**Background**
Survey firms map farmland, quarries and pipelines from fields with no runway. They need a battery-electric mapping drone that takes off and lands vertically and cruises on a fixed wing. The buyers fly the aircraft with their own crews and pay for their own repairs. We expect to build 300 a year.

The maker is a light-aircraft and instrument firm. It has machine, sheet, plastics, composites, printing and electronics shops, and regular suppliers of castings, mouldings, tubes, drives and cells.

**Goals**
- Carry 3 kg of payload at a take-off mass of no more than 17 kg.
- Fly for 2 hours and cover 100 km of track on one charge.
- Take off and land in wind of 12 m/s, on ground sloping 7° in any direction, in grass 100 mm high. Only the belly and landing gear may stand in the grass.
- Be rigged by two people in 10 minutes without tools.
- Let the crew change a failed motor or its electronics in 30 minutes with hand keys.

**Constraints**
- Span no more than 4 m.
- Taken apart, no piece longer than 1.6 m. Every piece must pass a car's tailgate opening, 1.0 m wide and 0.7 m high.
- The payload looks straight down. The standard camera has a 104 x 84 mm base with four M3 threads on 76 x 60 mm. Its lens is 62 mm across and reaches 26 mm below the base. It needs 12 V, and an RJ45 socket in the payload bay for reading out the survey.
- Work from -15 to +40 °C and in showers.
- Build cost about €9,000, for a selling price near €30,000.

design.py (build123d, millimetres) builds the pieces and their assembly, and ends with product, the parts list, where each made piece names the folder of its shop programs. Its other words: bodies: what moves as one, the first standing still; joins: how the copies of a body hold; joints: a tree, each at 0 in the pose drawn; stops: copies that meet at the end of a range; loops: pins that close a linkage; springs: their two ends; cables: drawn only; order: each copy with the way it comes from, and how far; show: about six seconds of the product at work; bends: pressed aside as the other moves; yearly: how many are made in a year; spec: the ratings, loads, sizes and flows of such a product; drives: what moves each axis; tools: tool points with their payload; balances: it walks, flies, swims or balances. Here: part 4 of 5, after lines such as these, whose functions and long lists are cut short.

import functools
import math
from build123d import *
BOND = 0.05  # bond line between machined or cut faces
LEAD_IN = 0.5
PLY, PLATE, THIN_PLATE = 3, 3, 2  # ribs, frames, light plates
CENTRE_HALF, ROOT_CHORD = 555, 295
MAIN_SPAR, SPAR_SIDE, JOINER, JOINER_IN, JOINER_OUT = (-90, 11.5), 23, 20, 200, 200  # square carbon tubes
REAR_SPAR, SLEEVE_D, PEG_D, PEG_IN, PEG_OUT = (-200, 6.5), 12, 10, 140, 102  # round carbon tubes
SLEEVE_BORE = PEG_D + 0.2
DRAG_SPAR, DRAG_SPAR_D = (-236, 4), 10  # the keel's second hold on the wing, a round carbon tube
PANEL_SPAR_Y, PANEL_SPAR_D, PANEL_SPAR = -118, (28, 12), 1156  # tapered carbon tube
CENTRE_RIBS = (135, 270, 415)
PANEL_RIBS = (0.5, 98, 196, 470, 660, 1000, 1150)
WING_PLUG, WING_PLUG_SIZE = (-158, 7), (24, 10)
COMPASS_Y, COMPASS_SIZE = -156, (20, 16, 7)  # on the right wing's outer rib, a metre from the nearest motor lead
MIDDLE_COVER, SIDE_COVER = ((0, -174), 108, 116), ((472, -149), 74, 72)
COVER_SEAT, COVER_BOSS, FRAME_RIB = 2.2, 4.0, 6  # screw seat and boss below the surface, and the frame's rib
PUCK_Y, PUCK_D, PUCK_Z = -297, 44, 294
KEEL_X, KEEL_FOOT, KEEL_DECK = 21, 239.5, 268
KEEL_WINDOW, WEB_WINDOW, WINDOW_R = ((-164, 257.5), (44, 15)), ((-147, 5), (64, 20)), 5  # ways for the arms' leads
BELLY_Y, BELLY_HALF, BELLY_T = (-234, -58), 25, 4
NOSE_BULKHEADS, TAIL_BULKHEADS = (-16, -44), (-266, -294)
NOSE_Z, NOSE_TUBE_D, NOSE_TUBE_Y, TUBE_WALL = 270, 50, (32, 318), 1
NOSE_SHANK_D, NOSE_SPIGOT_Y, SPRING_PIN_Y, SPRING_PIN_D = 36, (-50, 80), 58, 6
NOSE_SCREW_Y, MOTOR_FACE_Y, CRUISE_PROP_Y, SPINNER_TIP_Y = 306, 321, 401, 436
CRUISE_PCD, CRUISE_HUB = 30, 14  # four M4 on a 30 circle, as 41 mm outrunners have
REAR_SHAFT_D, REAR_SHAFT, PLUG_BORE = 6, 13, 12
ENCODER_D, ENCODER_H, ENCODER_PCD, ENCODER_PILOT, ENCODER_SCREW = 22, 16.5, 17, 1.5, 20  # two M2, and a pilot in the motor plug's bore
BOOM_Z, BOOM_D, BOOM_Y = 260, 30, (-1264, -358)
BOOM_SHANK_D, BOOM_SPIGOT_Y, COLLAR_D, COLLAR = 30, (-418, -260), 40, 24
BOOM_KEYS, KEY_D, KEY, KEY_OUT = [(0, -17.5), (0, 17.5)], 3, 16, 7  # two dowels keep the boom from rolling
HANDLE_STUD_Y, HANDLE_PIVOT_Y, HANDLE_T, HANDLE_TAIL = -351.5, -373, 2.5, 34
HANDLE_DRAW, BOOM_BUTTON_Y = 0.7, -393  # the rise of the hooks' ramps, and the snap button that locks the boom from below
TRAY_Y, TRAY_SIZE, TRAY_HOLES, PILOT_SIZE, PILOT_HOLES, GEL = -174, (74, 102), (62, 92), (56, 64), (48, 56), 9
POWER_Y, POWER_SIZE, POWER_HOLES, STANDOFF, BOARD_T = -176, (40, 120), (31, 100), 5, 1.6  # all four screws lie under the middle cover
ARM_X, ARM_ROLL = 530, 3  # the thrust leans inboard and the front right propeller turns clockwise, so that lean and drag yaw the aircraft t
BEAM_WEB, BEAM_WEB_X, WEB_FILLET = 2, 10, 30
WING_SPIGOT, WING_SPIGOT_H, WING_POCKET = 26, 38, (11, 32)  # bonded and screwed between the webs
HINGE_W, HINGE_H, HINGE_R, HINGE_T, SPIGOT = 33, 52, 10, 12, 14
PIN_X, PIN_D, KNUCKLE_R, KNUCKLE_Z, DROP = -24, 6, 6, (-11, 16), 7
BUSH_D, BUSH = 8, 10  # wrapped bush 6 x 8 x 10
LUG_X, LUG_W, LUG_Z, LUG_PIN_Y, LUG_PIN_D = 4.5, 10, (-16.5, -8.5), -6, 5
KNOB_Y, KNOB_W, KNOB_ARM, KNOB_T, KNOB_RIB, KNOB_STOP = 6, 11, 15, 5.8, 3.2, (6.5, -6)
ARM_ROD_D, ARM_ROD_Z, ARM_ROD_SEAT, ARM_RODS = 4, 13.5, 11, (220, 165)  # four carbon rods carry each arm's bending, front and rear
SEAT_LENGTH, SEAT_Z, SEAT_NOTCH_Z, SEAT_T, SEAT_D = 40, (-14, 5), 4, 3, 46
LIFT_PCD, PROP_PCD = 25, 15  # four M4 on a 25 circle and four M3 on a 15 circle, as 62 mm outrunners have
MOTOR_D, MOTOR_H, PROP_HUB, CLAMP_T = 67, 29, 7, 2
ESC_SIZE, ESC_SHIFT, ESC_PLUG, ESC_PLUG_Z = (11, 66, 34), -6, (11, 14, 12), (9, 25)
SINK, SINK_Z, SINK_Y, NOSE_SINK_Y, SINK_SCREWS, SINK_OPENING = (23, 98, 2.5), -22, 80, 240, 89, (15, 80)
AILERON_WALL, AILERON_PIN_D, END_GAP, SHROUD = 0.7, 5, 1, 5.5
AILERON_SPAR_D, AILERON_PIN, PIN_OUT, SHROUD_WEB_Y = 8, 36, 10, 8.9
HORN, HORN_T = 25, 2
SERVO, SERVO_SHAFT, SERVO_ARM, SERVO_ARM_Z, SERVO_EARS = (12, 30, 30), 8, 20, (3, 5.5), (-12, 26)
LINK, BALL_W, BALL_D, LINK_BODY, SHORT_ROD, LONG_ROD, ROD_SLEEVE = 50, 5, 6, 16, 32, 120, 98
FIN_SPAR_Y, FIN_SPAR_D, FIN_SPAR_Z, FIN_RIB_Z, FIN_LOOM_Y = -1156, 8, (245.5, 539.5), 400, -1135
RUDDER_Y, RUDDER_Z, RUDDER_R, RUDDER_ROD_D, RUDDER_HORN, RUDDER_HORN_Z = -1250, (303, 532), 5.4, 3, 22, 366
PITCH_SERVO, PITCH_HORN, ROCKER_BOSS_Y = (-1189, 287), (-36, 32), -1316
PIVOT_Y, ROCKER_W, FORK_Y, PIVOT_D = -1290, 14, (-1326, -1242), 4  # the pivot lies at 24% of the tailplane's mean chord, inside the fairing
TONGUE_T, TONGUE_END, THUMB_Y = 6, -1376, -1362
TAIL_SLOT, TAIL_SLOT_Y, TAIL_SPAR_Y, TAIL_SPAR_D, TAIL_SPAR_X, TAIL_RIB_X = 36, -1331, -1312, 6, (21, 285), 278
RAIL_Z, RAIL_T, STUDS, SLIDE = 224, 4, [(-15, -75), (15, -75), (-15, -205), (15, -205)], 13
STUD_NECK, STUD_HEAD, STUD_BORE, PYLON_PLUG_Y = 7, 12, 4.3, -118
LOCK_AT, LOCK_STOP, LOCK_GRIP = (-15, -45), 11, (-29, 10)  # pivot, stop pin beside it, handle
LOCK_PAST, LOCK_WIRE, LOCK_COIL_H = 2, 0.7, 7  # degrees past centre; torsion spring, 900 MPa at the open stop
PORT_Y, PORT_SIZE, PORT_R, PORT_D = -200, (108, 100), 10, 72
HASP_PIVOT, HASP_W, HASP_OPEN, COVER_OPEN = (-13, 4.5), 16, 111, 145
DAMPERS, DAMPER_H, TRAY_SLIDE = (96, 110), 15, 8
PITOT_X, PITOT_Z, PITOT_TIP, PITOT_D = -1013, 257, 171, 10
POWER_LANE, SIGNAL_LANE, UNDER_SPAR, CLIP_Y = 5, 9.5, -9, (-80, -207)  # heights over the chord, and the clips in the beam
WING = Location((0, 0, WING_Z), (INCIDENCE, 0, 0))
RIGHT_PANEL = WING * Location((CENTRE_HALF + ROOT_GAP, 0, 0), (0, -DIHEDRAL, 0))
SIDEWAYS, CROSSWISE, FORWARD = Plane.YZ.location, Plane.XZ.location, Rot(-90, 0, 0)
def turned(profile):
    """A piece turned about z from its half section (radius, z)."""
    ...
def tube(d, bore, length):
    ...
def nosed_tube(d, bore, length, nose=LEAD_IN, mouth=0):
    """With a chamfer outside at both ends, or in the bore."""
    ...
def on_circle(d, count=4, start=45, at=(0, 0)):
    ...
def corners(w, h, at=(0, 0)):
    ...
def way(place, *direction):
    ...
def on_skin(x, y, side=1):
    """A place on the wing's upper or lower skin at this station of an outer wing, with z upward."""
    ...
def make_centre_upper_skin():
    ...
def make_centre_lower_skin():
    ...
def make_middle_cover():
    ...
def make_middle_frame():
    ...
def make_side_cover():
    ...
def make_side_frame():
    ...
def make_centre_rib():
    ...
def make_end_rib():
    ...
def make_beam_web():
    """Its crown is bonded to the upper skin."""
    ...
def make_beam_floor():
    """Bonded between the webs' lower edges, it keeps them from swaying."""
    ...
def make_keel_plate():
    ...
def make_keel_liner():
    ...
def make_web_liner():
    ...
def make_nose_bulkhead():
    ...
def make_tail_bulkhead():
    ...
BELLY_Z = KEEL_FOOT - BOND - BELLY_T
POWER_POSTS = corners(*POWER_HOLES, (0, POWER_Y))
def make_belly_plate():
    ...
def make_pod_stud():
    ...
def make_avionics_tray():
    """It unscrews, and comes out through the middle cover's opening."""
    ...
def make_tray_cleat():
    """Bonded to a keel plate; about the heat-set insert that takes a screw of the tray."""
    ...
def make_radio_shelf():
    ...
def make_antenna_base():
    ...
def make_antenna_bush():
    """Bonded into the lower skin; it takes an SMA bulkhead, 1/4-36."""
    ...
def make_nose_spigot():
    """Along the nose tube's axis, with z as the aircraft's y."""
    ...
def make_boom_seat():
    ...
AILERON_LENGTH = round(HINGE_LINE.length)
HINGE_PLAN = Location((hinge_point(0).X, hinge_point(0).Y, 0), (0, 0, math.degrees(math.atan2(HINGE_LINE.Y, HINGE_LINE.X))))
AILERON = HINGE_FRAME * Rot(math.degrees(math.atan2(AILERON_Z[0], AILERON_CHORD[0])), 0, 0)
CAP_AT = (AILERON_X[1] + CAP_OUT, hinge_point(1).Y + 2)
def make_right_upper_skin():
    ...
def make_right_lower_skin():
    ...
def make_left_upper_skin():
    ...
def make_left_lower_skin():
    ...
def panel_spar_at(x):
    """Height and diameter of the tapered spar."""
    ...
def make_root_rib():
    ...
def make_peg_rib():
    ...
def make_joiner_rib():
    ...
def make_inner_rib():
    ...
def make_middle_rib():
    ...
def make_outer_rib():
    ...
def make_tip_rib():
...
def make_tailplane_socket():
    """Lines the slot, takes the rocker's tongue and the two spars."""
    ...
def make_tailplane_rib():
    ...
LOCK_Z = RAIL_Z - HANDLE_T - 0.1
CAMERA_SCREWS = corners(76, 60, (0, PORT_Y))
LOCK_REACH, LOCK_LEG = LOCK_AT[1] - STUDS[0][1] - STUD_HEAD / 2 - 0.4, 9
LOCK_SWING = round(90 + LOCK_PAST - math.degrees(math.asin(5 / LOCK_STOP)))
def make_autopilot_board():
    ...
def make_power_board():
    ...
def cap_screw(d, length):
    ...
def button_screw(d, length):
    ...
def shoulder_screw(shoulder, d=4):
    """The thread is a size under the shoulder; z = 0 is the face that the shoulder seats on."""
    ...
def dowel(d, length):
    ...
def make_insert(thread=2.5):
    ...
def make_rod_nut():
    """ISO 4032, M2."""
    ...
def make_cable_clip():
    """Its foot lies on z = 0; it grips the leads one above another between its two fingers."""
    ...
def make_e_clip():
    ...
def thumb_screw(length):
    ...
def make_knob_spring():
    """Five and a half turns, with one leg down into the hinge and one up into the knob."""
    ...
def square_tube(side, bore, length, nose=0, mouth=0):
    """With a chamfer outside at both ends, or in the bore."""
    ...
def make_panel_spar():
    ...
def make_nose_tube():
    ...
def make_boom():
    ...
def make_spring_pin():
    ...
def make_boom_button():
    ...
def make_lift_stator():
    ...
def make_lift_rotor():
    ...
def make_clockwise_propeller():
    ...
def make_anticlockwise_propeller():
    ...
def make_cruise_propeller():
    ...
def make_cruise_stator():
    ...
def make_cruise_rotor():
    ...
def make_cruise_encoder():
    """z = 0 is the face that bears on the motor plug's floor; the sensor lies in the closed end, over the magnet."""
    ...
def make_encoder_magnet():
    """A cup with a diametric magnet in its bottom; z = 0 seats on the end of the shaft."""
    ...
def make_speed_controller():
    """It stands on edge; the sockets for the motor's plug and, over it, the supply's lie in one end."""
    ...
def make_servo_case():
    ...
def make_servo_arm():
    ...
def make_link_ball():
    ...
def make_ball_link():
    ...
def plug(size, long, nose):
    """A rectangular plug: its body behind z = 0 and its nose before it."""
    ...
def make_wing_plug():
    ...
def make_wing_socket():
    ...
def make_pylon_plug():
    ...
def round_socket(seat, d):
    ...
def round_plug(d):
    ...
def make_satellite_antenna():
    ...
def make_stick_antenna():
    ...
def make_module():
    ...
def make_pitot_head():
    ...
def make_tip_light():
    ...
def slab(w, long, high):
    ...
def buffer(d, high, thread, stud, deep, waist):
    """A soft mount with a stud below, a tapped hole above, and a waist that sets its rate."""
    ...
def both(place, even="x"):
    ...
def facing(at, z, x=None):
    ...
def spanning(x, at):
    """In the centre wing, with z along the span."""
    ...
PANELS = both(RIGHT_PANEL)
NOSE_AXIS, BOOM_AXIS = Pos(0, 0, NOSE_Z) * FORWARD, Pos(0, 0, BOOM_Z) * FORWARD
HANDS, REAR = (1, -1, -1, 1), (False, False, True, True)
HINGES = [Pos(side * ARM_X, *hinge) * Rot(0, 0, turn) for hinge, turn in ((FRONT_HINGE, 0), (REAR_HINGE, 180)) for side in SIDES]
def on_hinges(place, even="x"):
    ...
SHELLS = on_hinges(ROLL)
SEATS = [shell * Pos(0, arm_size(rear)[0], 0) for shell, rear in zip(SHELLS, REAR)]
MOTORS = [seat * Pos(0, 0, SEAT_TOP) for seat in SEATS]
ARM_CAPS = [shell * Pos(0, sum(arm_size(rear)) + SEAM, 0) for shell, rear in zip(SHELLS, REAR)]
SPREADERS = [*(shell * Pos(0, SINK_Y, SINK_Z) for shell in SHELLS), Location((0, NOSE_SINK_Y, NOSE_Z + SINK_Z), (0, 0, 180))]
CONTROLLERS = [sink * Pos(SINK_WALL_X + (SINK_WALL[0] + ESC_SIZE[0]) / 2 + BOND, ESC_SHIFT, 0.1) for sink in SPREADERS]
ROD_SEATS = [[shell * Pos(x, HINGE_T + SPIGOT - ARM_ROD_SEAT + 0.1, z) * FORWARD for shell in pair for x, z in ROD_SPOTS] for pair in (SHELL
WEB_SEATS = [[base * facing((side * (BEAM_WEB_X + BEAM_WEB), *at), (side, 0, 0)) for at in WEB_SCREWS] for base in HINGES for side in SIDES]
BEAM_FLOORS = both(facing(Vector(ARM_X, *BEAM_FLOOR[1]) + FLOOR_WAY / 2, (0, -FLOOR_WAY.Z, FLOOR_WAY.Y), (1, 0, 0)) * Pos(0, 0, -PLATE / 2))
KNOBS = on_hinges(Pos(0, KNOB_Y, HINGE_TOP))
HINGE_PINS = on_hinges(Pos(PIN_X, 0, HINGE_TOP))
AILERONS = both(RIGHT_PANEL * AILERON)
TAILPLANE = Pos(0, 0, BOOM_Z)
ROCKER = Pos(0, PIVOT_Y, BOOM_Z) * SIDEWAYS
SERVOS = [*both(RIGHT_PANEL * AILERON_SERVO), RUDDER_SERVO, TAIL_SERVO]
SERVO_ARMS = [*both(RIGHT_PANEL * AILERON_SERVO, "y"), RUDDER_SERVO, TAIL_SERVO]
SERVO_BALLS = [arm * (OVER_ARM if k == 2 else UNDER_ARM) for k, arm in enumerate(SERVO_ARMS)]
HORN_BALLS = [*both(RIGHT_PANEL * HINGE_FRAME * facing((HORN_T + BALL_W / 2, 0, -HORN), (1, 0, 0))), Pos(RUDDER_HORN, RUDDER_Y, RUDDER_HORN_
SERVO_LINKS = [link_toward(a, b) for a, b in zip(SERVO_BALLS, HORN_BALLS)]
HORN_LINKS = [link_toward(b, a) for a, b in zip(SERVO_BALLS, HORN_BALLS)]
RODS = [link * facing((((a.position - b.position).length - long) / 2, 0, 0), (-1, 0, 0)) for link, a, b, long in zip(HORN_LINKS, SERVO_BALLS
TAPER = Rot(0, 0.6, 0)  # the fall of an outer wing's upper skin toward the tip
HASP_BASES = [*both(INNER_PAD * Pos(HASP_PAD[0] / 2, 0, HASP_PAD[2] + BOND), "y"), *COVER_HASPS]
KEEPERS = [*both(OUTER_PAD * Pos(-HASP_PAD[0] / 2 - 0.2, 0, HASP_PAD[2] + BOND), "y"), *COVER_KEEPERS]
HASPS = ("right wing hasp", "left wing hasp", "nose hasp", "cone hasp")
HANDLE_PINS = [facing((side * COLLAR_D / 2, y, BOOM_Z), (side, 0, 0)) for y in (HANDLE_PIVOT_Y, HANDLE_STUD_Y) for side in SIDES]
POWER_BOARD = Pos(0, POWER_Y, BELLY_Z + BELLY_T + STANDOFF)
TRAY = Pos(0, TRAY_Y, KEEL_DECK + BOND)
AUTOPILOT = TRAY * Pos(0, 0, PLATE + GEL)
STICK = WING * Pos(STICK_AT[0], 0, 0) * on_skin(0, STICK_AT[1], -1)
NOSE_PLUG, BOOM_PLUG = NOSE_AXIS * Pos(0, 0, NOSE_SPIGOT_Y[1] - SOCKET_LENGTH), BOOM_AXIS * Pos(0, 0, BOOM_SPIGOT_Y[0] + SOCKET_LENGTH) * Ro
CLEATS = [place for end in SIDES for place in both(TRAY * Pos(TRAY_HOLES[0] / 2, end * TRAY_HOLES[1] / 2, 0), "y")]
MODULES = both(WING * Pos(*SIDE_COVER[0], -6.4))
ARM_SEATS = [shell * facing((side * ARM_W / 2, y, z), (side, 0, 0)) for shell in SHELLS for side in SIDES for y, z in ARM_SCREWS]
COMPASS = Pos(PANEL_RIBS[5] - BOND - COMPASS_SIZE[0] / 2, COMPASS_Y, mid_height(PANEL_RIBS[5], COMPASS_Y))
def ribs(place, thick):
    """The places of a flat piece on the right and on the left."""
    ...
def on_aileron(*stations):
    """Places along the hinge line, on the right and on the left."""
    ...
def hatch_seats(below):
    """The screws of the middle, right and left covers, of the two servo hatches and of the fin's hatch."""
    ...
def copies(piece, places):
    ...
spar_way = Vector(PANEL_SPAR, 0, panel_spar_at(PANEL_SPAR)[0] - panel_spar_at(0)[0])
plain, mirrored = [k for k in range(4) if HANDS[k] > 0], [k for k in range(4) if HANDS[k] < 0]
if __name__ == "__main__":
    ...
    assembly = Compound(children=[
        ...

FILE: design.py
        # centre wing
        spanning(-CENTRE_HALF, MAIN_SPAR) * square_tube(SPAR_SIDE, JOINER + 0.1, 2 * CENTRE_HALF, mouth=LEAD_IN),  # Main spar-1
        spanning(-CENTRE_RIBS[-1] - 5, DRAG_SPAR) * nosed_tube(DRAG_SPAR_D, DRAG_SPAR_D - 2, 2 * CENTRE_RIBS[-1] + 10),  # Drag spar-1
        *copies(nosed_tube(SLEEVE_D, SLEEVE_BORE, CENTRE_HALF - CENTRE_RIBS[-1] + 2, 0, LEAD_IN), both(spanning(CENTRE_RIBS[-1] - 2, REAR_SPAR))),  # Rear sleeve
        *copies(make_keel_plate(), ribs(Pos(KEEL_X, 0, 0) * SIDEWAYS, PLATE)),  # Keel plate
        *copies(make_keel_liner(), both(Pos(KEEL_X + PLATE, *KEEL_WINDOW[0]) * SIDEWAYS)),  # Keel liner
        *copies(make_tray_cleat(), CLEATS),  # Tray cleat
        *copies(make_insert(), CLEATS),  # Cleat insert
        *copies(button_screw(2.5, 6), [cleat * Pos(0, 0, PLATE) for cleat in CLEATS]),  # Cleat screw
        *copies(make_nose_bulkhead(), [Pos(0, y, NOSE_Z) * CROSSWISE for y in NOSE_BULKHEADS]),  # Nose bulkhead
        *copies(make_tail_bulkhead(), [Pos(0, y, BOOM_Z) * CROSSWISE for y in TAIL_BULKHEADS]),  # Tail bulkhead
        NOSE_AXIS * make_nose_spigot(),  # Nose spigot-1
        BOOM_AXIS * make_boom_seat(),  # Boom seat-1
        *copies(dowel(KEY_D, KEY), [BOOM_AXIS * Pos(*at, BOOM_Y[1] - KEY_OUT) for at in BOOM_KEYS]),  # Boom key
        Pos(0, 0, BELLY_Z) * make_belly_plate(),  # Belly plate-1
        *copies(make_pod_stud(), [Pos(*at, RAIL_Z - 0.1) for at in STUDS]),  # Pod stud
        *copies(cap_screw(4, 20), [facing((*at, RAIL_Z - 3.1), (0, 0, -1)) for at in STUDS]),  # Stud screw
        Pos(0, PYLON_PLUG_Y, 0) * make_pylon_plug(),  # Pylon plug-1
        *copies(make_centre_rib(), [place for x in CENTRE_RIBS for place in ribs(spanning(x, (0, 0)), PLY)]),  # Centre rib
        *copies(make_end_rib(), ribs(spanning(CENTRE_HALF - THIN_PLATE, (0, 0)), THIN_PLATE)),  # End rib
        *copies(make_beam_web(), [place for x in (ARM_X - BEAM_WEB_X - BEAM_WEB, ARM_X + BEAM_WEB_X) for place in ribs(Pos(x, 0, 0) * SIDEWAYS, BEAM_WEB)]),  # Beam web
        *copies(make_beam_floor(), BEAM_FLOORS),  # Beam floor
        *copies(make_cable_clip(), [place for y in CLIP_Y for place in both(WING * Pos(ARM_X - BEAM_WEB_X + BOND, y, UNDER_SPAR) * SIDEWAYS)]),  # Cable clip
        *copies(make_web_liner(), both(spanning(ARM_X - BEAM_WEB_X, WEB_WINDOW[0]))),  # Web liner
        *copies(make_wing_socket(), both(spanning(CENTRE_HALF, WING_PLUG) * Rot(0, 180, 0))),  # Wing socket
        *copies(make_wing_hinge(), [HINGES[k] for k in plain]),  # Wing hinge
        *copies(make_mirrored_wing_hinge(), [HINGES[k] for k in mirrored]),  # Mirrored wing hinge
        *copies(make_hinge_liner(), [place * facing((0, -HINGE_T - WING_SPIGOT, WING_POCKET[1] / 4), (0, -1, 0), (1, 0, 0)) for place in HINGES]),  # Hinge liner
        *copies(cap_screw(3, 6), [seats[0] for seats in WEB_SEATS]),  # Beam screw
        *copies(button_screw(3, 6), [seat for seats in WEB_SEATS for seat in seats[1:]]),  # Web screw
        *copies(dowel(2, 8), on_hinges(Pos(*KNOB_STOP, HINGE_TOP - 4.5))),  # Knob stop
        *copies(tube(5.5, 3.2, STANDOFF), [Pos(*at, BELLY_Z + BELLY_T) for at in POWER_POSTS]),  # Spacer
        POWER_BOARD * make_power_board(),  # Power board-1
        *copies(button_screw(3, 10), [POWER_BOARD * Pos(*at, BOARD_T) for at in corners(*POWER_HOLES)]),  # Spacer screw
        TRAY * make_avionics_tray(),  # Avionics tray-1
        *copies(buffer(8, GEL, 2.5, 3, 3.6, 3.6), [TRAY * Pos(*at, PLATE) for at in corners(*PILOT_HOLES)]),  # Autopilot damper
        AUTOPILOT * make_autopilot_board(),  # Autopilot board-1
        *copies(button_screw(2.5, 5), [AUTOPILOT * Pos(*at, BOARD_T) for at in corners(*PILOT_HOLES)]),  # Autopilot screw
        WING * make_centre_lower_skin(),  # Centre lower skin-1
        WING * make_centre_upper_skin(),  # Centre upper skin-1
        *copies(make_radio_shelf(), [WING, WING * Pos(-2 * SIDE_COVER[0][0], 0, 0)]),  # Radio shelf
        MODULES[0] * make_module(),  # Radio-1
        MODULES[1] * make_module(),  # Satellite receiver-1
        WING * make_middle_frame(),  # Middle frame-1
        WING * make_middle_cover(),  # Middle cover-1
        *copies(make_side_frame(), [WING, WING * Pos(-2 * SIDE_COVER[0][0], 0, 0)]),  # Side frame
        *copies(make_side_cover(), [WING, WING * Pos(-2 * SIDE_COVER[0][0], 0, 0)]),  # Side cover
        *copies(make_insert(), hatch_seats(COVER_BOSS)),  # Cover insert
        *copies(button_screw(2.5, 5), hatch_seats(COVER_SEAT)),  # Cover screw
        make_antenna_base(),  # Antenna base-1
        Pos(0, PUCK_Y, PUCK_Z + BOND) * make_satellite_antenna(),  # Satellite antenna-1
        STICK * make_antenna_bush(),  # Antenna bush-1
        STICK * Pos(0, 0, -1.5) * make_stick_antenna(),  # Stick antenna-1
        STICK * Pos(0, 0, 2) * tube(9, 6.3, 2),  # Antenna nut-1
        # arms
        *copies(make_arm_hinge(), [HINGES[k] for k in plain]),  # Arm hinge
        *copies(make_mirrored_arm_hinge(), [HINGES[k] for k in mirrored]),  # Mirrored arm hinge
        *copies(nosed_tube(BUSH_D, PIN_D + 0.02, BUSH, 0.4, 0.2), [place for z in (KNUCKLE_Z[0], KNUCKLE_Z[1] - BUSH) for place in on_hinges(Pos(PIN_X, 0, z))]),  # Hinge bush
        *copies(dowel(LUG_PIN_D, 14), on_hinges(Pos(LUG_X, LUG_PIN_Y, LUG_Z[0]))),  # Lug pin
        *copies(make_hinge_pin(), HINGE_PINS),  # Hinge pin
        *copies(make_e_clip(), [pin * Pos(0, 0, 0.025 - CLIP_GROOVE[1]) for pin in HINGE_PINS]),  # Pin clip
        *copies(make_lock_knob(), [knob * Pos(0, 0, 0.1) for knob in KNOBS]),  # Lock knob
        *copies(make_knob_spring(), on_hinges(Pos(0, KNOB_Y, HINGE_TOP + 0.1), "y")),  # Knob spring
        *copies(shoulder_screw(6), KNOBS),  # Knob screw
        *copies(make_front_arm_shell(), SHELLS[:2]),  # Front arm shell
        *copies(make_mating_front_arm_shell(), SHELLS[:2]),  # Mating front arm shell
        *copies(make_rear_arm_shell(), SHELLS[2:]),  # Rear arm shell
        *copies(make_mating_rear_arm_shell(), SHELLS[2:]),  # Mating rear arm shell
        *copies(dowel(ARM_ROD_D, ARM_RODS[0]), ROD_SEATS[0]),  # Front arm rod
        *copies(dowel(ARM_ROD_D, ARM_RODS[1]), ROD_SEATS[1]),  # Rear arm rod
        *copies(tube(7, 3.2, 0.5), ARM_SEATS),  # Arm washer
        *copies(button_screw(3, 8), [seat * Pos(0, 0, 0.5) for seat in ARM_SEATS]),  # Arm screw
        *copies(make_front_arm_cap(), ARM_CAPS[:2]),  # Front arm cap
        *copies(make_rear_arm_cap(), ARM_CAPS[2:]),  # Rear arm cap
        *copies(make_motor_seat(), SEATS),  # Motor seat
        *copies(make_heat_spreader(), SPREADERS),  # Heat spreader
        *copies(make_speed_controller(), CONTROLLERS),  # Speed controller
        *copies(plug(ESC_PLUG[:2], ESC_PLUG[2], 6), [place * facing((0, ESC_SIZE[1] / 2, z), (0, -1, 0), (1, 0, 0)) for place in CONTROLLERS for z in ESC_PLUG_Z]),  # Controller plug
        *copies(make_arm_frame(), SPREADERS[:4]),  # Arm frame
        SPREADERS[4] * make_nose_frame(),  # Nose frame-1
        *copies(make_insert(), [sink * facing((*at, 0), (0, 0, -1)) for sink in SPREADERS for at in SINK_SPOTS]),  # Hatch insert
        *copies(button_screw(2.5, 6), [sink * facing((*at, -SINK[2]), (0, 0, -1)) for sink in SPREADERS for at in SINK_SPOTS]),  # Hatch screw
        *copies(make_lift_stator(), MOTORS),  # Lift stator
        *copies(make_lift_rotor(), MOTORS),  # Lift rotor
        *copies(cap_screw(4, 8), [motor * facing((*at, -SEAT_T), (0, 0, -1)) for motor in MOTORS for at in on_circle(LIFT_PCD)]),  # Motor screw
        *copies(make_anticlockwise_propeller(), [MOTORS[k] * Pos(0, 0, MOTOR_H) for k in mirrored]),  # Anticlockwise propeller
        *copies(make_clockwise_propeller(), [MOTORS[k] * Pos(0, 0, MOTOR_H) for k in plain]),  # Clockwise propeller
        *copies(make_propeller_clamp(), [motor * Pos(0, 0, MOTOR_H + PROP_HUB) for motor in MOTORS]),  # Propeller clamp
        *copies(button_screw(3, 14), [motor * Pos(*at, MOTOR_H + PROP_HUB + CLAMP_T) for motor in MOTORS for at in on_circle(PROP_PCD)]),  # Propeller screw
        # outer wings
        PANELS[0] * make_right_lower_skin(),  # Right lower skin-1
        PANELS[0] * make_right_upper_skin(),  # Right upper skin-1
        PANELS[1] * make_left_lower_skin(),  # Left lower skin-1
        PANELS[1] * make_left_upper_skin(),  # Left upper skin-1
        *copies(make_panel_spar(), both(RIGHT_PANEL * facing((0, PANEL_SPAR_Y, panel_spar_at(0)[0]), spar_way))),  # Wing spar
        *copies(square_tube(JOINER, JOINER - 3.6, JOINER_IN + JOINER_OUT + 2, nose=1), both(spanning(CENTRE_HALF - JOINER_IN, MAIN_SPAR))),  # Square joiner
        *copies(nosed_tube(PEG_D, PEG_D - 3, PEG_IN + PEG_OUT + 2, 1), both(spanning(CENTRE_HALF - PEG_IN, REAR_SPAR))),  # Round joiner
        *copies(make_wing_plug(), both(spanning(CENTRE_HALF + 0.3, WING_PLUG) * Rot(0, 180, 0))),  # Wing plug
        *copies(make_root_rib(), ribs(RIGHT_PANEL * Pos(PANEL_RIBS[0], 0, 0) * SIDEWAYS, THIN_PLATE)),  # Root rib
        *copies(make_peg_rib(), ribs(RIGHT_PANEL * Pos(PANEL_RIBS[1], 0, 0) * SIDEWAYS, PLY)),  # Peg rib
        *copies(make_joiner_rib(), ribs(RIGHT_PANEL * Pos(PANEL_RIBS[2], 0, 0) * SIDEWAYS, PLY)),  # Joiner rib
        *copies(make_inner_rib(), ribs(RIGHT_PANEL * Pos(PANEL_RIBS[3], 0, 0) * SIDEWAYS, PLY)),  # Inner rib
        *copies(make_middle_rib(), ribs(RIGHT_PANEL * Pos(PANEL_RIBS[4], 0, 0) * SIDEWAYS, PLY)),  # Middle rib
        *copies(make_outer_rib(), ribs(RIGHT_PANEL * Pos(PANEL_RIBS[5], 0, 0) * SIDEWAYS, PLY)),  # Outer rib
        *copies(make_tip_rib(), ribs(RIGHT_PANEL * Pos(PANEL_RIBS[6], 0, 0) * SIDEWAYS, PLY)),  # Tip rib
        *copies(make_inner_hinge_rib(), ribs(RIGHT_PANEL * HINGE_PLAN * Pos(HINGE_RIB_X[0], 0, 0) * SIDEWAYS, PLATE)),  # Inner hinge rib
        *copies(make_outer_hinge_rib(), ribs(RIGHT_PANEL * HINGE_PLAN * Pos(HINGE_RIB_X[1], 0, 0) * SIDEWAYS, PLATE)),  # Outer hinge rib
        *copies(make_shroud_web(), ribs(RIGHT_PANEL * HINGE_PLAN * Pos(0, SHROUD_WEB_Y + THIN_PLATE, 0) * CROSSWISE, THIN_PLATE)),  # Shroud web
        RIGHT_PANEL * COMPASS * Pos(0, 0, -COMPASS_SIZE[2] / 2) * slab(*COMPASS_SIZE),  # Compass-1
        PANELS[0] * make_right_wing_tip(),  # Right wing tip-1
        PANELS[1] * make_left_wing_tip(),  # Left wing tip-1
        both(RIGHT_PANEL * LIGHT)[0] * make_tip_light(),  # Green light-1
        both(RIGHT_PANEL * LIGHT)[1] * make_tip_light(),  # Red light-1
        PANELS[0] * make_right_hatch_frame(),  # Right hatch frame-1
        PANELS[1] * make_left_hatch_frame(),  # Left hatch frame-1
        PANELS[0] * make_right_servo_hatch(),  # Right servo hatch-1
        PANELS[1] * make_left_servo_hatch(),  # Left servo hatch-1
        *copies(make_aileron_skin(), [AILERONS[0], AILERONS[1] * Rot(0, 180, 0)]),  # Aileron skin
        *copies(make_mating_aileron_skin(), [AILERONS[0] * Rot(0, 180, 0), AILERONS[1]]),  # Mating aileron skin
        *copies(tube(AILERON_SPAR_D, AILERON_PIN_D + 0.1, AILERON_SPAR), on_aileron((AILERON_LENGTH + HORN_T - AILERON_SPAR) / 2)),  # Aileron spar
        *copies(dowel(AILERON_PIN_D, AILERON_PIN), on_aileron(-PIN_OUT, AILERON_LENGTH + PIN_OUT - AILERON_PIN)),  # Aileron pin
        *copies(tube(10, 5.3, 1), on_aileron(HINGE_RIB_X[0] + PLATE + 0.15, HINGE_RIB_X[0] - 1.15)),  # Aileron washer
        *copies(tube(AILERON_SPAR_D, AILERON_PIN_D + 0.1, 4), on_aileron(HINGE_RIB_X[0] - 5.2)),  # Aileron collar
        *copies(make_aileron_horn(), ribs(RIGHT_PANEL * AILERON * SIDEWAYS, HORN_T)),  # Aileron horn
        *copies(make_aileron_root_rib(), ribs(RIGHT_PANEL * AILERON * Pos(AILERON_RIBS[0], 0, 0) * SIDEWAYS, PLY)),  # Aileron root rib
        *copies(make_aileron_tip_rib(), ribs(RIGHT_PANEL * AILERON * Pos(AILERON_RIBS[1], 0, 0) * SIDEWAYS, PLY)),  # Aileron tip rib
        *copies(make_aileron_middle_rib(), ribs(RIGHT_PANEL * AILERON * Pos(AILERON_RIBS[2], 0, 0) * SIDEWAYS, PLY)),  # Aileron middle rib
        *copies(make_hinge_cap(), both(RIGHT_PANEL * Pos(CAP_AT[0], 0, 0) * on_skin(*CAP_AT) * TAPER)),  # Hinge cap
        make_pitot_mount(),  # Pitot mount-1
        Pos(PITOT_X, PITOT_ROOT, PITOT_Z) * FORWARD * tube(PITOT_D, PITOT_D - 2, PITOT_TIP - 70 - PITOT_ROOT),  # Pitot stem-1
        Pos(PITOT_X, PITOT_TIP - 85, PITOT_Z) * FORWARD * make_pitot_head(),  # Pitot head-1
        # servos and links
        *copies(make_servo_case(), SERVOS),  # Servo case
        *copies(make_servo_arm(), SERVO_ARMS),  # Servo arm
        *copies(cap_screw(2, 8), [arm * facing((SERVO_SCREW, side * y, EAR_Z), (1, 0, 0)) for arm, side in zip(SERVO_ARMS, (1, -1, 1, 1)) for y in SERVO_EARS]),  # Servo screw
        *copies(make_link_ball(), SERVO_BALLS + HORN_BALLS),  # Link ball
        *copies(make_ball_link(), SERVO_LINKS + HORN_LINKS),  # Ball link
        *copies(make_rod_nut(), [link * facing((LINK_BODY, 0, 0), (1, 0, 0), (0, 1, 0)) for link in SERVO_LINKS + HORN_LINKS]),  # Rod nut
        *copies(cap_screw(2, 8), [ball * Pos(0, 0, BALL_W / 2) for ball in SERVO_BALLS + HORN_BALLS]),  # Link screw
        *copies(turned([(0, 0), (1, 0), (1, -SHORT_ROD), (0, -SHORT_ROD)]), RODS[:3]),  # Short push rod
        RODS[3] * turned([(0, 0), (1, 0), (1, -LONG_ROD), (0, -LONG_ROD)]),  # Long push rod-1
        RODS[3] * Pos(0, 0, -(LONG_ROD + ROD_SLEEVE) / 2) * tube(4, 2.1, ROD_SLEEVE),  # Rod sleeve-1
        # nose drive
        NOSE_AXIS * make_nose_tube(),  # Nose tube-1
        NOSE_AXIS * Pos(0, 0, SPRING_PIN_Y) * make_spring_pin(),  # Spring pin-1
        NOSE_PLUG * round_socket(44.4, 26),  # Nose socket-1
        NOSE_PLUG * round_plug(26),  # Nose plug-1
        NOSE_AXIS * make_motor_plug(),  # Motor plug-1
        *copies(button_screw(3, 5), [NOSE_AXIS * facing((x, y, NOSE_SCREW_Y), (x, y, 0)) for x, y in on_circle(NOSE_TUBE_D, 4, 0)]),  # Tube screw
        NOSE_AXIS * Pos(0, 0, MOTOR_FACE_Y) * make_cruise_stator(),  # Cruise stator-1
        NOSE_AXIS * Pos(0, 0, MOTOR_FACE_Y) * make_cruise_rotor(),  # Cruise rotor-1
        *copies(cap_screw(4, 10), [NOSE_AXIS * facing((*at, MOTOR_FACE_Y - 4), (0, 0, -1)) for at in on_circle(CRUISE_PCD)]),  # Cruise motor screw
        NOSE_AXIS * Pos(0, 0, PLUG_FLOOR_Y) * make_cruise_encoder(),  # Cruise encoder-1
        NOSE_AXIS * Pos(0, 0, MOTOR_FACE_Y - REAR_SHAFT) * make_encoder_magnet(),  # Encoder magnet-1
        *copies(cap_screw(2, ENCODER_SCREW), [NOSE_AXIS * facing((*at, ENCODER_BACK_Y), (0, 0, -1)) for at in ENCODER_SPOTS]),  # Encoder screw
        NOSE_AXIS * Location((0, 0, CRUISE_PROP_Y - CRUISE_HUB / 2), (0, 0, 90)) * make_cruise_propeller(),  # Cruise propeller-1

        NOSE_AXIS * Pos(0, 0, SPINNER_Y) * make_spinner(),  # Spinner-1
        # boom and tail
        BOOM_AXIS * make_boom(),  # Boom-1
        BOOM_AXIS * Location((0, 0, BOOM_BUTTON_Y), (180, 0, 0)) * make_boom_button(),  # Boom button-1
        BOOM_PLUG * round_socket(24.9, 19),  # Boom socket-1
        BOOM_PLUG * round_plug(19),  # Boom plug-1
        BOOM_AXIS * make_boom_collar(),  # Boom collar-1
        *copies(make_boom_handle(), ribs(Pos(COLLAR_D / 2, HANDLE_PIVOT_Y, BOOM_Z) * SIDEWAYS, HANDLE_T)),  # Boom handle
        *copies(shoulder_screw(3), HANDLE_PINS),  # Handle screw
        *copies(tube(9, 4.3, 0.5), [HANDLE_PINS[k] * Pos(0, 0, HANDLE_T) for k in (0, 1)]),  # Wave washer
        BOOM_AXIS * make_tail_fork(),  # Tail fork-1
        Pos(0, FIN_SPAR_Y, FIN_SPAR_Z[0]) * tube(FIN_SPAR_D, FIN_SPAR_D - 2, FIN_SPAR_Z[1] - FIN_SPAR_Z[0]),  # Fin spar-1
        level(FIN_RIBS[0] + PLATE).location * make_rudder_foot_rib(),  # Rudder foot rib-1
        level(FIN_RIBS[1] + PLATE).location * make_fin_rib(),  # Fin rib-1
        level(FIN_RIBS[2] + PLATE).location * make_rudder_head_rib(),  # Rudder head rib-1
        make_right_fin_skin(),  # Right fin skin-1
        make_left_fin_skin(),  # Left fin skin-1
        make_fin_hatch_frame(),  # Fin hatch frame-1
        make_fin_hatch(),  # Fin hatch-1
        Pos(0, RUDDER_Y, 0) * make_rudder(),  # Rudder-1
        Pos(RUDDER_HORN, RUDDER_Y, RUDDER_HORN_Z) * make_insert(2),  # Horn insert-1
        Pos(0, RUDDER_Y, RUDDER_Z[0] - 5) * dowel(RUDDER_ROD_D, RUDDER_Z[1] - RUDDER_Z[0] + 10),  # Rudder rod-1
        ROCKER * make_tail_rocker(),  # Tail rocker-1
        *copies(nosed_tube(5.5, PIVOT_D + 0.04, 4, 0.3, 0.2), [ROCKER * Pos(0, 0, z) for z in (ROCKER_W / 2 - 4, -ROCKER_W / 2)]),  # Rocker bush
        ROCKER * Pos(0, 0, -14) * dowel(PIVOT_D, 28),  # Rocker pin-1
        *copies(make_tailplane_skin(), [TAILPLANE, TAILPLANE * Rot(0, 180, 0)]),  # Tailplane skin
        TAILPLANE * make_tailplane_socket(),  # Tailplane socket-1
        *copies(tube(TAIL_SPAR_D, TAIL_SPAR_D - 2, TAIL_SPAR_X[1] - TAIL_SPAR_X[0]), both(Pos(TAIL_SPAR_X[0], TAIL_SPAR_Y, BOOM_Z) * SIDEWAYS)),  # Tailplane spar
        *copies(make_tailplane_rib(), ribs(Pos(TAIL_RIB_X, 0, BOOM_Z) * SIDEWAYS, PLY)),  # Tailplane rib
        Pos(0, THUMB_Y, BOOM_Z + THUMB_Z) * thumb_screw(12),  # Thumb screw-1
    ])

# ---------------------------------------------------------------- the product
GREY, BLACK, STEEL = "#a7b1b1 paint", "black anodised aluminium", "stainless steel"
UP, DOWN, AHEAD, AFT, RIGHT, LEFT = (0, 0, 1), (0, 0, -1), (0, 1, 0), (0, -1, 0), (1, 0, 0), (-1, 0, 0)


def made(material, finish, *names):
    return {name: {"folder": name.lower().replace(" ", "_"), "material": material, "finish": finish} for name in names}


def unit(name, grams, finish="black plastic", material="plastic", **more):
    return {"bought": name, "grams": grams, "finish": finish, "material": material, **more}


def carbon(name, grams):
    return unit(f"carbon fibre {name}", grams, "#1b1c1e plastic", "carbon fibre")


def tapped(d, pitch, *ends, male=False):
    return [{"male": male, "d": d, "pitch": pitch, "from": a, "to": b} for a, b in ends]


def standard(name, finish=STEEL):
    return {"bought": name, "finish": finish}


def hardened(d, length, grams):
    return unit(f"hardened stainless dowel pin {d} m6 x {length}", grams, STEEL, "hardened steel")


def n(name, *numbers):
    return [f"{name}-{k}" for k in numbers or (1,)]


def four(name, k):
    return n(name, *range(4 * k + 1, 4 * k + 5))


def joined(how, first, *others):
    return [[first, other, how] for other in others]


def put(names, come=None, travel=40, **more):
    return {"put": [names] if isinstance(names, str) else names, **({"from": come, "travel": travel} if come else {}), **more}


def group(name, *moves):
    return {"group": name, "steps": list(moves)}


def hinge(name, on, place, axis=UP, limits=None, **more):
    return {"name": name, "type": "hinge", "on": on, "moves": name, "at": tuple(place.position), "axis": way(place, *axis), **({"range": limits} if limits else {}), **more}


LIFT_MOTOR = "brushless outrunner motor 6215, 170 KV, 12S, 1800 W, with parking magnets"
CRUISE_MOTOR = "brushless outrunner motor 4130, 170 KV, 12S, 2000 W, with rear shaft and two drive pins"
ENCODER = "absolute magnetic kit encoder 22 mm for a 6 mm shaft, 12 bit, 10000 rpm, 5 V 0.1 W"
WING_SERVO = "wing servo 12 mm, metal gears 300:1, magnetic sensor, CAN, 24 V, 1.2 N m"
CONTROLLER = "brushless speed controller 12S, 60 A, CAN, with angle input and position hold, and two keyed plugs whose contacts latch in"
BALL_LINK = "ball link M2 with 6 mm ball"
NOSE_CONNECTOR, BOOM_CONNECTOR = "keyed round connector, 2 x 60 A and 4 signal poles", "keyed round connector, 6 poles, 7 A"
PAYLOAD_CONNECTOR = "keyed push-pull panel connector M12, 12 poles"
SHOULDER_THREAD = tapped(3, 0.5, ((0, 0, 0), (0, 0, -4)), male=True)

pieces = {
    **made("ASA", GREY, "Centre upper skin", "Centre lower skin", "Right upper skin", "Right lower skin", "Left upper skin", "Left lower skin", "Aileron skin", "Mating aileron skin", "Right fin skin", "Left fin skin",
           "Tailplane skin", "Right pod shell", "Left pod shell", "Right nose shell", "Left nose shell", "Right cone shell", "Left cone shell"),
    **made("PC", GREY, "Front arm shell", "Mating front arm shell", "Rear arm shell", "Mating rear arm shell"),
    **made("PA12", GREY, "Middle cover", "Side cover", "Right servo hatch", "Left servo hatch", "Fin hatch", "Right wing tip", "Left wing tip", "Rudder", "Front arm cap", "Rear arm cap", "Pitot mount", "Camera port",
           "Hasp pad", "Hinge cap"),
    **made("PA12", "#26282a plastic", "Middle frame", "Side frame", "Right hatch frame", "Left hatch frame", "Fin hatch frame", "Radio shelf", "Antenna base", "Tailplane socket", "Nose saddle", "Cone saddle",
           "Battery lid", "Battery catch", "Battery guide", "Tray cleat", "Keel liner", "Web liner", "Hinge liner", "Hasp clip", "Arm frame", "Nose frame"),
    **made("PC-ABS V0", "#26282a plastic", "Battery shell"),
    **made("plywood", "birch", "Centre rib", "Inner rib", "Middle rib", "Outer rib", "Tip rib", "Aileron root rib", "Aileron tip rib", "Aileron middle rib", "Tailplane rib", "Shroud web", "Cone plate"),
    **made("phenolic laminate", "#222325 plastic", "End rib", "Root rib", "Peg rib", "Joiner rib", "Inner hinge rib", "Outer hinge rib", "Avionics tray", "Rudder foot rib", "Fin rib", "Rudder head rib",
           "Pod floor", "Front frame", "Battery bulkhead", "Bay frame", "Socket frame", "Nose ring", "Cone ring", "Cone ledge", "Payload tray", "Front foot frame", "Rear foot frame", "Beam floor"),
    **made("aluminium 7075-T6", BLACK, "Wing hinge", "Mirrored wing hinge", "Arm hinge", "Mirrored arm hinge", "Beam web", "Tail rocker", "Keel plate", "Nose bulkhead", "Tail bulkhead"),
    **made("aluminium 6061-T6", BLACK, "Lock knob", "Motor seat", "Belly plate", "Pylon rail", "Pod lock", "Nose spigot", "Motor plug", "Boom collar", "Boom handle", "Tail fork", "Hasp base", "Hasp", "Keeper", "Aileron horn",
           "Hinge base", "Cover leaf", "Pylon cheek", "Heat spreader"),
    **made("aluminium 6061-T6", "anodised aluminium", "Propeller clamp", "Spinner", "Boom seat", "Antenna bush"),
    **made("stainless steel 303", STEEL, "Hinge pin", "Pod stud"),
    **made("rubber EPDM", "black rubber", "Foot"),
    **made("foam", "black foam", "Port bumper", "Cell pad"),
    **made("FR4", "green", "Autopilot board", "Power board", "Battery board"),
    "Main spar": carbon("square tube 23 x 20.1 x 1110", 215), "Rear sleeve": carbon("tube 12 x 10.2 x 142", 7), "Wing spar": carbon("tapered tube 28 to 12 x 1156", 97),
    "Square joiner": carbon("square tube 20 x 16.4 x 402", 81), "Round joiner": carbon("tube 10 x 7 x 244", 15), "Drag spar": carbon("tube 10 x 8 x 840", 37), "Rudder rod": carbon("rod 3 x 239", 3),
    "Aileron spar": carbon(f"tube 8 x 5.1 x {AILERON_SPAR}", 25), "Aileron collar": carbon("tube 8 x 5.1 x 4", 0.2), "Aileron pin": carbon(f"rod 5 x {AILERON_PIN}", 1.1),
    "Front arm rod": carbon(f"rod 4 x {ARM_RODS[0]}", 4.3), "Rear arm rod": carbon(f"rod 4 x {ARM_RODS[1]}", 3.2),
    "Nose tube": carbon("tube 50 x 48 x 286, drilled and notched", 65), "Boom": carbon("tube 30 x 28 x 906, drilled", 127), "Fin spar": carbon("tube 8 x 6 x 294", 10), "Tailplane spar": carbon("tube 6 x 4 x 264", 6),
    "Pitot stem": carbon("tube 10 x 8 x 193", 8), "Rod sleeve": carbon(f"tube 4 x 2.1 x {ROD_SLEEVE}", 1.4),
    "Lift stator": unit(LIFT_MOTOR, 180, "#3a2a22 paint", "aluminium", threads=tapped(4, 0.7, *(((*at, 0), (*at, 7)) for at in on_circle(LIFT_PCD)))),
    "Lift rotor": unit(LIFT_MOTOR, 125, BLACK, "aluminium", threads=tapped(3, 0.5, *(((*at, MOTOR_H), (*at, 23)) for at in on_circle(PROP_PCD)))),
    "Cruise stator": unit(CRUISE_MOTOR, 235, BLACK, "aluminium", threads=tapped(4, 0.7, *(((*at, 0), (*at, 7)) for at in on_circle(CRUISE_PCD)))),
    "Cruise rotor": unit(CRUISE_MOTOR, 165, BLACK, "aluminium", threads=tapped(8, 1.25, ((0, 0, SPINNER_Y - MOTOR_FACE_Y - 2), (0, 0, SPINNER_Y - MOTOR_FACE_Y + 11)), male=True)),
    "Cruise encoder": unit(ENCODER, 7), "Encoder magnet": unit(ENCODER, 2, "aluminium", "aluminium"), "Encoder screw": standard(f"ISO4762 M2x{ENCODER_SCREW}"),
    "Clockwise propeller": carbon("propeller 22 x 7.4 inch, clockwise", 55), "Anticlockwise propeller": carbon("propeller 22 x 7.4 inch, anticlockwise", 55), "Cruise propeller": carbon("propeller 475 x 305, drilled for two drive pins", 50),
    "Speed controller": unit(CONTROLLER, 48, BLACK, "aluminium"), "Controller plug": unit(CONTROLLER, 4),
    "Servo case": unit(WING_SERVO, 27, BLACK, "aluminium", threads=tapped(2, 0.4, *(((EAR_T / 2, y, EAR_Z), (-EAR_T / 2, y, EAR_Z)) for y in SERVO_EARS))),
    "Servo arm": unit(WING_SERVO, 3, BLACK, "aluminium", threads=tapped(2, 0.4, ((SERVO_ARM, 0, SERVO_ARM_Z[0]), (SERVO_ARM, 0, SERVO_ARM_Z[1])))),
    "Ball link": unit(BALL_LINK, 0.4, material="PA6", threads=tapped(2, 0.4, ((LINK_BODY, 0, 0), (7, 0, 0)))), "Link ball": unit(BALL_LINK, 0.7, "brass", "brass"),
    "Short push rod": standard(f"ROD M2x{SHORT_ROD}"), "Long push rod": standard(f"ROD M2x{LONG_ROD}"),
    "Cell": unit("lithium polymer pouch cell 3.7 V 25 Ah, 10.4 x 87 x 187", 385, "aluminium", "lithium cell"), "Heater film": unit("heater film 48 V 40 W with thermistor and thermal fuse", 12, "#c8801e plastic"),
    "Battery plug": unit("blade plug, 2 x 150 A and 4 signal poles", 18), "Battery socket": unit("blade socket, 2 x 150 A with precharge contact and 4 signal poles", 22),
    "Balance socket": unit("keyed panel socket for a balance lead, 13 poles", 3), "Compass": unit("compass module, CAN, 24 V 0.3 W", 4),
    "Pylon plug": unit("angled blade plug, 2 x 150 A and 12 signal poles", 24), "Pylon socket": unit("angled blade socket, 2 x 150 A and 12 signal poles", 20),
    "Wing plug": unit("blind-mate plug, 8 poles, 5 A, whose insert floats by 0.5", 6), "Wing socket": unit("blind-mate socket, 8 poles, 5 A", 6),
    "Nose socket": unit(NOSE_CONNECTOR, 18), "Nose plug": unit(NOSE_CONNECTOR, 13), "Boom socket": unit(BOOM_CONNECTOR, 7), "Boom plug": unit(BOOM_CONNECTOR, 7),
    "Payload plug": unit(PAYLOAD_CONNECTOR, 9), "Fuse": unit("strip fuse 58 V 150 A, with solder tabs", 6), "Battery strap": unit("loop of nylon webbing 20 x 1.2", 2, "black fabric", "webbing"),
    "Payload socket": unit(PAYLOAD_CONNECTOR, 11, STEEL, "brass", threads=tapped(12, 1, ((0, 0, 0), (0, 0, -14)), male=True)),
    "Socket nut": unit("ring nut M12 x 1", 2, STEEL, "brass", threads=tapped(12, 1, ((0, 0, 0), (0, 0, 3)))),
    "Data socket": unit("RJ45 panel coupler", 9, threads=tapped(2.5, 0.45, *(((*at, 0), (*at, -4)) for at in corners(26, 12)))),
    "Camera": unit("mapping camera, 61 megapixels, 40 mm lens, 12 V 10 W", 650, BLACK, "aluminium", threads=tapped(3, 0.5, *(((x, y - PORT_Y, 0), (x, y - PORT_Y, 8)) for x, y in CAMERA_SCREWS))),
    "Window": unit("optical glass window 68 x 2", 18, "clear", "glass"),
    "Radio": unit("telemetry radio module 2.4 GHz, 5 V 4 W", 30, "aluminium", "aluminium"), "Satellite receiver": unit("RTK satellite receiver module with event input, 5 V 1.5 W", 25, "aluminium", "aluminium"),
    "Satellite antenna": unit("helical satellite antenna, 44 mm", 20),
    "Stick antenna": unit("stick antenna 2.4 GHz with SMA bulkhead", 16, threads=tapped(6.3, 0.706, ((0, 0, 0), (0, 0, 9)), male=True)),
    "Antenna nut": unit("SMA nut 1/4-36", 0.5, "brass", "brass", threads=tapped(6.3, 0.706, ((0, 0, 0), (0, 0, 2)))),
    "Pitot head": unit("heated pitot head with air speed sensor, CAN, 24 V 8 W", 18, "#55585a paint", "aluminium"),
    "Green light": unit("LED position light, green, 24 V 1 W", 4, "#3f7a58 plastic"), "Red light": unit("LED position light, red, 24 V 1 W", 4, "#8a3a34 plastic"),
    "Payload damper": unit("waisted silicone mount 15 x 15 M4, 4.5 N/mm, stud and tapped hole", 5, "black rubber", "silicone", threads=tapped(4, 0.7, ((0, 0, 0), (0, 0, -4)), male=True) + tapped(4, 0.7, ((0, 0, DAMPER_H), (0, 0, DAMPER_H - 6.5)))),
    "Autopilot damper": unit("waisted silicone gel mount 8 x 9 M2.5, 0.2 N/mm, stud and tapped hole", 1, "black rubber", "silicone", threads=tapped(2.5, 0.45, ((0, 0, 0), (0, 0, -3)), male=True) + tapped(2.5, 0.45, ((0, 0, GEL), (0, 0, GEL - 3.6)))),
    "Spring pin": unit("tube snap button 6 mm, double, for 45 mm tube", 5, STEEL, "spring steel", flexible=True),
    "Boom button": unit("tube snap button 6 mm, single, for 25 mm tube", 3, STEEL, "spring steel", flexible=True),
    "Knob spring": unit("torsion spring 0.5 x 7.4, 5.5 turns, axial legs, 45 degrees of preload", 0.2, STEEL, "stainless spring steel 301", flexible=True),
    "Lock spring": unit("torsion spring 0.7 x 5.9, 8.75 turns, radial legs, 60 degrees of preload", 0.5, STEEL, "stainless spring steel 301", flexible=True),
    "Knob screw": unit("stainless shoulder screw, shoulder 4 x 6, thread M3", 1.5, STEEL, STEEL, threads=SHOULDER_THREAD), "Handle screw": unit("stainless shoulder screw, shoulder 4 x 3, thread M3", 1.2, STEEL, STEEL, threads=SHOULDER_THREAD),
    "Lock screw": unit("stainless shoulder screw, shoulder 4 x 10, thread M3", 1.9, STEEL, STEEL, threads=SHOULDER_THREAD),
    "Tray stud": unit("stainless shoulder screw, shoulder 5 x 2.5, thread M4", 2.5, STEEL, STEEL, threads=tapped(4, 0.7, ((0, 0, 0), (0, 0, -6)), male=True)),
    "Tray screw": unit("knurled thumb screw M4 x 8, with collar and locking patch, head 16 x 9.5", 3, BLACK, "aluminium", threads=tapped(4, 0.7, ((0, 0, 0), (0, 0, -8)), male=True)),
    "Thumb screw": unit("knurled thumb screw M4 x 12, with collar and locking patch, head 16 x 9.5", 4, BLACK, "aluminium", threads=tapped(4, 0.7, ((0, 0, 0), (0, 0, -12)), male=True)),
    "Hinge bush": unit("wrapped composite bush 6 x 8 x 10", 1.6, "bronze", "steel"), "Rocker bush": unit("wrapped composite bush 4 x 5.5 x 4", 0.3, "bronze", "steel"),
    "Spacer": unit("aluminium spacer 3.2 x 5.5 x 5", 0.2, "aluminium", "aluminium"), "Cable clip": unit("self-adhesive flat cable clamp, nylon, 13 x 3.2", 0.5, material="PA6"),
    "Lug pin": standard("ISO2338 5x14"), "Knob stop": hardened(2, 8, 0.2), "Lock stop": hardened(2, 16, 0.4), "Hasp pin": hardened(2, 24, 0.6), "Boom key": hardened(KEY_D, KEY, 0.9), "Rocker pin": standard("ISO2338 4x28"),
    "Pin clip": standard("DIN6799 5"), "Wave washer": standard("DIN137 M4"), "Hasp washer": standard("DIN137 M2"), "Rod nut": standard("ISO4032 M2"),
    "Cover insert": {"bought": "INSERT M2.5x4"}, "Board insert": {"bought": "INSERT M2.5x4"},
    "Lid insert": {"bought": "INSERT M2x4"}, "Lid screw": standard("ISO10642 M2x6"),
    "Horn insert": {"bought": "INSERT M2x4"}, "Cleat insert": {"bought": "INSERT M2.5x4"}, "Aileron washer": {"bought": "NYLON M5"}, "Cleat screw": standard("ISO7380 M2.5x6"),
    "Cover screw": standard("ISO7380 M2.5x5"), "Autopilot screw": standard("ISO7380 M2.5x5"), "Board screw": standard("ISO7380 M2.5x6"), "Socket screw": standard("ISO7380 M2.5x6"),
    "Tube screw": standard("ISO7380 M3x5"), "Arm screw": standard("ISO7380 M3x8"), "Camera screw": standard("ISO7380 M3x8"), "Spacer screw": standard("ISO7380 M3x10"), "Propeller screw": standard("ISO7380 M3x14"),
    "Servo screw": standard("ISO4762 M2x8"), "Link screw": standard("ISO4762 M2x8"), "Motor screw": standard("ISO4762 M4x8"), "Cruise motor screw": standard("ISO4762 M4x10"),
    "Stud screw": standard("ISO4762 M4x20"), "Beam screw": standard("ISO4762 M3x6"), "Web screw": standard("ISO7380 M3x6"), "Rail screw": standard("ISO7380 M3x10"), "Cheek screw": standard("ISO7380 M3x10"),
    "Cheek washer": standard("ISO7089 M3"), "Arm washer": standard("ISO7089 M3"), "Hatch screw": standard("ISO7380 M2.5x6"), "Hatch insert": {"bought": "INSERT M2.5x4"},
    "Cone screw": standard("ISO7380 M3x6"),
}
pieces["Battery catch"]["flexible"] = pieces["Hasp clip"]["flexible"] = True
# "glue" is epoxy, or a solvent cement between like plastics. The inserts are set with heat, not pressed cold
# Screws that touch plastic have a nylon locking patch, as liquid thread lock cracks polycarbonate; the others and the spinner are set with medium thread lock
# Ribs, webs and shells are bonded in jigs that give their places, and each outer wing's joiners while they stand in a master of the centre wing's sockets
# Against rain the three top covers, the controllers' hatches and their screws are bedded in non-setting sealant, which is not drawn
# Pod, outer wings, boom, tailplane, nose drive, battery and payload come off in the field, back along their way in; they count to the frame
bodies, joins, joints, stops, loops, springs, bends, drives, order = {"frame": []}, [], [], [], [], [], [], [], []


def by_hand(name, mirrored, k):
    """The copy on arm k of a piece that comes in two hands."""
    return f"{name if HANDS[k] > 0 else mirrored}-{1 + REAR[k]}"


def linkage(k, surface, horn_body):
    """Servo k drives its surface through a push rod between two ball links."""
    i, j, rod = k + 1, k + 5, n("Short push rod", k + 1) if k < 3 else n("Long push rod")
    bodies[surface] = [*horn_body, *n("Link ball", j), *n("Link screw", j)]
    bodies[f"{surface} servo"] = [*n("Servo arm", i), *n("Link ball", i), *n("Link screw", i)]
    sleeve = n("Rod sleeve") if k == 3 else []  # keeps the long rod from buckling
    joins.extend(joined("glue", *rod, *sleeve))
    bodies[f"{surface} rod"] = [*rod, *sleeve, *n("Ball link", i, j), *n("Rod nut", i, j)]
    joints.append(hinge(f"{surface} servo", "frame", SERVO_ARMS[k]))
    joints.append({**hinge(f"{surface} rod", surface, HORN_BALLS[k]), **({"type": "ball"} if k == 3 else {})})
    loops.append({"between": [f"{surface} rod", f"{surface} servo"], "at": tuple(SERVO_BALLS[k].position), "axis": way(SERVO_BALLS[k], *UP), **({"type": "ball"} if k == 3 else {})})
    ratio = (HORN, HORN, RUDDER_HORN, PITCH_HORN[1])[k] / SERVO_ARM
    drives.append({"joint": surface, "by": [f"Servo case-{i}", f"Servo arm-{i}"], "rated": round(0.55 * ratio, 2), "peak": round(1.2 * ratio, 2), "speed": round(500 / ratio)})
    along = way(HORN_LINKS[k], *RIGHT)
    return [group(f"{surface} link", put(rod), *(put(tube_copy, along, LONG_ROD) for tube_copy in sleeve),
                  *(move for end, side in ((i, along), (j, tuple(-Vector(along)))) for move in (put(f"Rod nut-{end}", side), put([f"Ball link-{end}", f"Link ball-{end}"], side)))),
            put(f"@{surface} link", way(HORN_BALLS[k], *UP) if k < 3 else RIGHT, 12), put(f"Link screw-{i}", way(SERVO_BALLS[k], *UP), 10), put(f"Link screw-{j}", way(HORN_BALLS[k], *UP), 10)]


def servo_on_hatch(hatch, *numbers):
    out = way(SERVO_ARMS[numbers[0]], *RIGHT)
    return group(hatch, put(f"{hatch}-1"), *(put([f"Servo case-{k + 1}", f"Servo arm-{k + 1}"], tuple(-Vector(out))) for k in numbers), put([c for k in numbers for c in n("Servo screw", 2 * k + 1, 2 * k + 2)], out, 15))


def framed(name, frame, number, out):
    """A cover's frame with its four inserts."""
    joins.extend(joined("press", frame, *four("Cover insert", number)))
    return group(name, put(frame), put(four("Cover insert", number), out, 12))


def hasp(k):
    base, washers = HASP_BASES[k], n("Hasp washer", 2 * k + 1, 2 * k + 2)
    joins.extend([[f"Hasp pin-{k + 1}", f"Hasp base-{k + 1}", "press"], [f"Hasp clip-{k + 1}", f"Hasp base-{k + 1}", "glue"]])
    bends.append([f"Hasp clip-{k + 1}", f"Hasp-{k + 1}"])
    bodies[HASPS[k]] = n("Hasp", k + 1)
    joints.append(hinge(HASPS[k], "frame", base * Pos(HASP_PIVOT[0], 0, HASP_PIVOT[1]), AFT, [0, HASP_OPEN], holds_by=[f"Hasp clip-{k + 1}", f"Hasp-{k + 1}"]))
    stops.append({"joint": HASPS[k], "at": HASP_OPEN, "between": [f"Hasp-{k + 1}", f"Hasp base-{k + 1}"]})
    return [put(f"Hasp base-{k + 1}", way(base, *UP)), put(f"Keeper-{k + 1}", way(KEEPERS[k], *UP)), put(f"Hasp-{k + 1}", way(base, *UP)), put(washers, way(base, *UP)),
            put(f"Hasp pin-{k + 1}", way(base, *AHEAD), 30), put(f"Hasp clip-{k + 1}", way(base, *UP))]


def controller(k, frame):
    """The frame with its inserts, and the moves that plug controller k to its leads, push it in and screw its hatch on."""
    i, out, inserts = k + 1, way(SPREADERS[k], *DOWN), n("Hatch insert", 2 * k + 1, 2 * k + 2)
    joins.extend(joined("press", frame, *inserts) + joined("glue", f"Heat spreader-{i}", f"Speed controller-{i}"))
    return group(f"controller frame {i}", put(frame), put(inserts, out, 12)), [
        group(f"controller {i}", put(f"Heat spreader-{i}"), put([f"Speed controller-{i}", *n("Controller plug", 2 * k + 1, 2 * k + 2)], way(SPREADERS[k], *UP))),
        put(f"@controller {i}", out, 45), put(n("Hatch screw", 2 * k + 1, 2 * k + 2), out, 12)]


# pod
POD_FRAMES, POD_SHELLS = ["Front frame-1", "Battery bulkhead-1", "Bay frame-1", "Socket frame-1", "Front foot frame-1", "Rear foot frame-1"], ["Right pod shell-1", "Left pod shell-1"]
joins += joined("glue", "Pod floor-1", *POD_FRAMES) + joined("glue", "Pylon rail-1", *POD_FRAMES[1:3], "Pylon socket-1") + joined("glue", POD_FRAMES[1], "Battery socket-1", "Battery guide-1") + joined("glue", *POD_SHELLS)
joins += [j for shell in POD_SHELLS for j in joined("glue", shell, *POD_FRAMES, "Pylon rail-1", "Camera port-1")] + [[POD_SHELLS[k % 2], f"Foot-{k + 1}", "glue"] for k in range(4)] + joined("glue", "Camera port-1", "Window-1", "Port bumper-1")
joins += joined("glue", POD_SHELLS[0], *n("Hasp base", 3, 4)) + joined("glue", POD_SHELLS[1], *n("Hinge base", 1, 2)) + joined("glue", POD_FRAMES[0], *n("Battery catch", 1, 2))
joins += joined("glue", "Right nose shell-1", "Left nose shell-1", "Nose ring-1", "Keeper-3") + joined("glue", "Left nose shell-1", "Nose ring-1", "Nose saddle-1")
joins += joined("glue", "Right cone shell-1", "Left cone shell-1", "Cone ring-1", "Cone ledge-1", "Keeper-4") + joined("glue", "Left cone shell-1", "Cone ring-1", "Cone ledge-1", "Cone saddle-1")
bodies["pod lock"] = ["Pod lock-1"]
joins += joined("press", "Pylon rail-1", "Lock stop-1")
joints.append(hinge("pod lock", "frame", Pos(*LOCK_AT, LOCK_Z), UP, [0, LOCK_SWING]))
stops += [{"joint": "pod lock", "at": at, "between": ["Pod lock-1", "Lock stop-1"]} for at in (0, LOCK_SWING)]
springs.append({"copy": "Lock spring-1", "from": ["frame", (LOCK_AT[0] + LOCK_STOP, LOCK_AT[1] - 1.3, LOCK_Z - LOCK_COIL_H + 0.2)], "to": ["pod lock", (LOCK_AT[0], LOCK_AT[1] - LOCK_LEG, LOCK_Z + 2)]})
order += [
    put("Pod floor-1"), put(POD_FRAMES[1], AHEAD, 240), put(POD_FRAMES[2], AFT, 100),
    group("pylon", put("Pylon rail-1"), put("Pylon socket-1", DOWN), put("Lock stop-1", UP), put("Pod lock-1", DOWN), put("Lock spring-1", DOWN), put("Lock screw-1", DOWN),
          put(n("Pylon cheek", 1, 2), DOWN), put(n("Rail screw", *range(1, 7)), UP, 15)), put("@pylon", UP, 60),
    *(put(four(name, end), out, 15) for end, out in enumerate((AHEAD, AFT)) for name in ("Cheek washer", "Cheek screw")),
    put(["Battery socket-1", "Battery guide-1"], AHEAD), put(POD_FRAMES[4], AHEAD, 100), put(POD_FRAMES[0], AHEAD), put(POD_FRAMES[5], AFT, 50), put(four("Payload damper", 0), UP), put(n("Tray stud", 1, 2), UP, 12),
    group("payload", put("Camera-1"), put("Payload tray-1", DOWN), put(four("Camera screw", 0), DOWN)), put("@payload", path=[(0, -TRAY_SLIDE, 0), (0, 0, 16), (0, -170, 0)]), put(n("Tray screw", 1, 2), UP, 12),
    group("socket panel", put(POD_FRAMES[3]), put(["Payload socket-1", "Payload plug-1"], AFT), put("Socket nut-1", AHEAD), put("Data socket-1", AHEAD), put(four("Socket screw", 0), AFT)), put("@socket panel", AFT),
    put(n("Battery catch", 1, 2), AFT),
    put(POD_SHELLS[0], RIGHT, 110), put(POD_SHELLS[1], LEFT, 110), group("port", put("Camera port-1"), put("Window-1", UP), put("Port bumper-1", DOWN)), put("@port", DOWN), put(four("Foot", 0), DOWN),
]

# centre wing
CENTRE_SKINS, NORMAL = ["Centre lower skin-1", "Centre upper skin-1"], way(WING, *UP)
BULKHEADS = n("Nose bulkhead", 1, 2) + n("Tail bulkhead", 1, 2)
joins += joined("glue", "Main spar-1", *n("Keel plate", 1, 2), *n("Centre rib", *range(1, 7)), *n("Beam web", 1, 2, 3, 4), *n("End rib", 1, 2)) + joined("glue", *CENTRE_SKINS)
joins += joined("glue", "Nose spigot-1", *BULKHEADS[:2], "Nose socket-1") + joined("glue", "Boom seat-1", *BULKHEADS[2:], "Boom socket-1") + joined("glue", "Belly plate-1", "Pylon plug-1") + joined("press", "Boom seat-1", *n("Boom key", 1, 2))
joins += joined("glue", "Drag spar-1", *n("Keel plate", 1, 2), *n("Centre rib", *range(1, 7))) + joined("glue", CENTRE_SKINS[1], *n("Keel plate", 1, 2), *n("Beam web", 1, 2, 3, 4))
joins += [[f"Tray cleat-{k}", f"Cleat insert-{k}", "press"] for k in range(1, 5)]
joins += [j for skin in CENTRE_SKINS for j in joined("glue", skin, *n("Centre rib", *range(1, 7)), *n("End rib", 1, 2))]
joins += joined("glue", CENTRE_SKINS[1], "Middle frame-1", *n("Side frame", 1, 2), "Antenna base-1", *n("Hasp pad", 1, 2)) + joined("glue", CENTRE_SKINS[0], *n("Radio shelf", 1, 2), "Antenna bush-1")
joins += joined("glue", "Radio shelf-1", "Radio-1") + joined("glue", "Radio shelf-2", "Satellite receiver-1") + joined("glue", "Antenna base-1", "Satellite antenna-1")
WING_HINGES = [by_hand("Wing hinge", "Mirrored wing hinge", k) for k in range(4)]
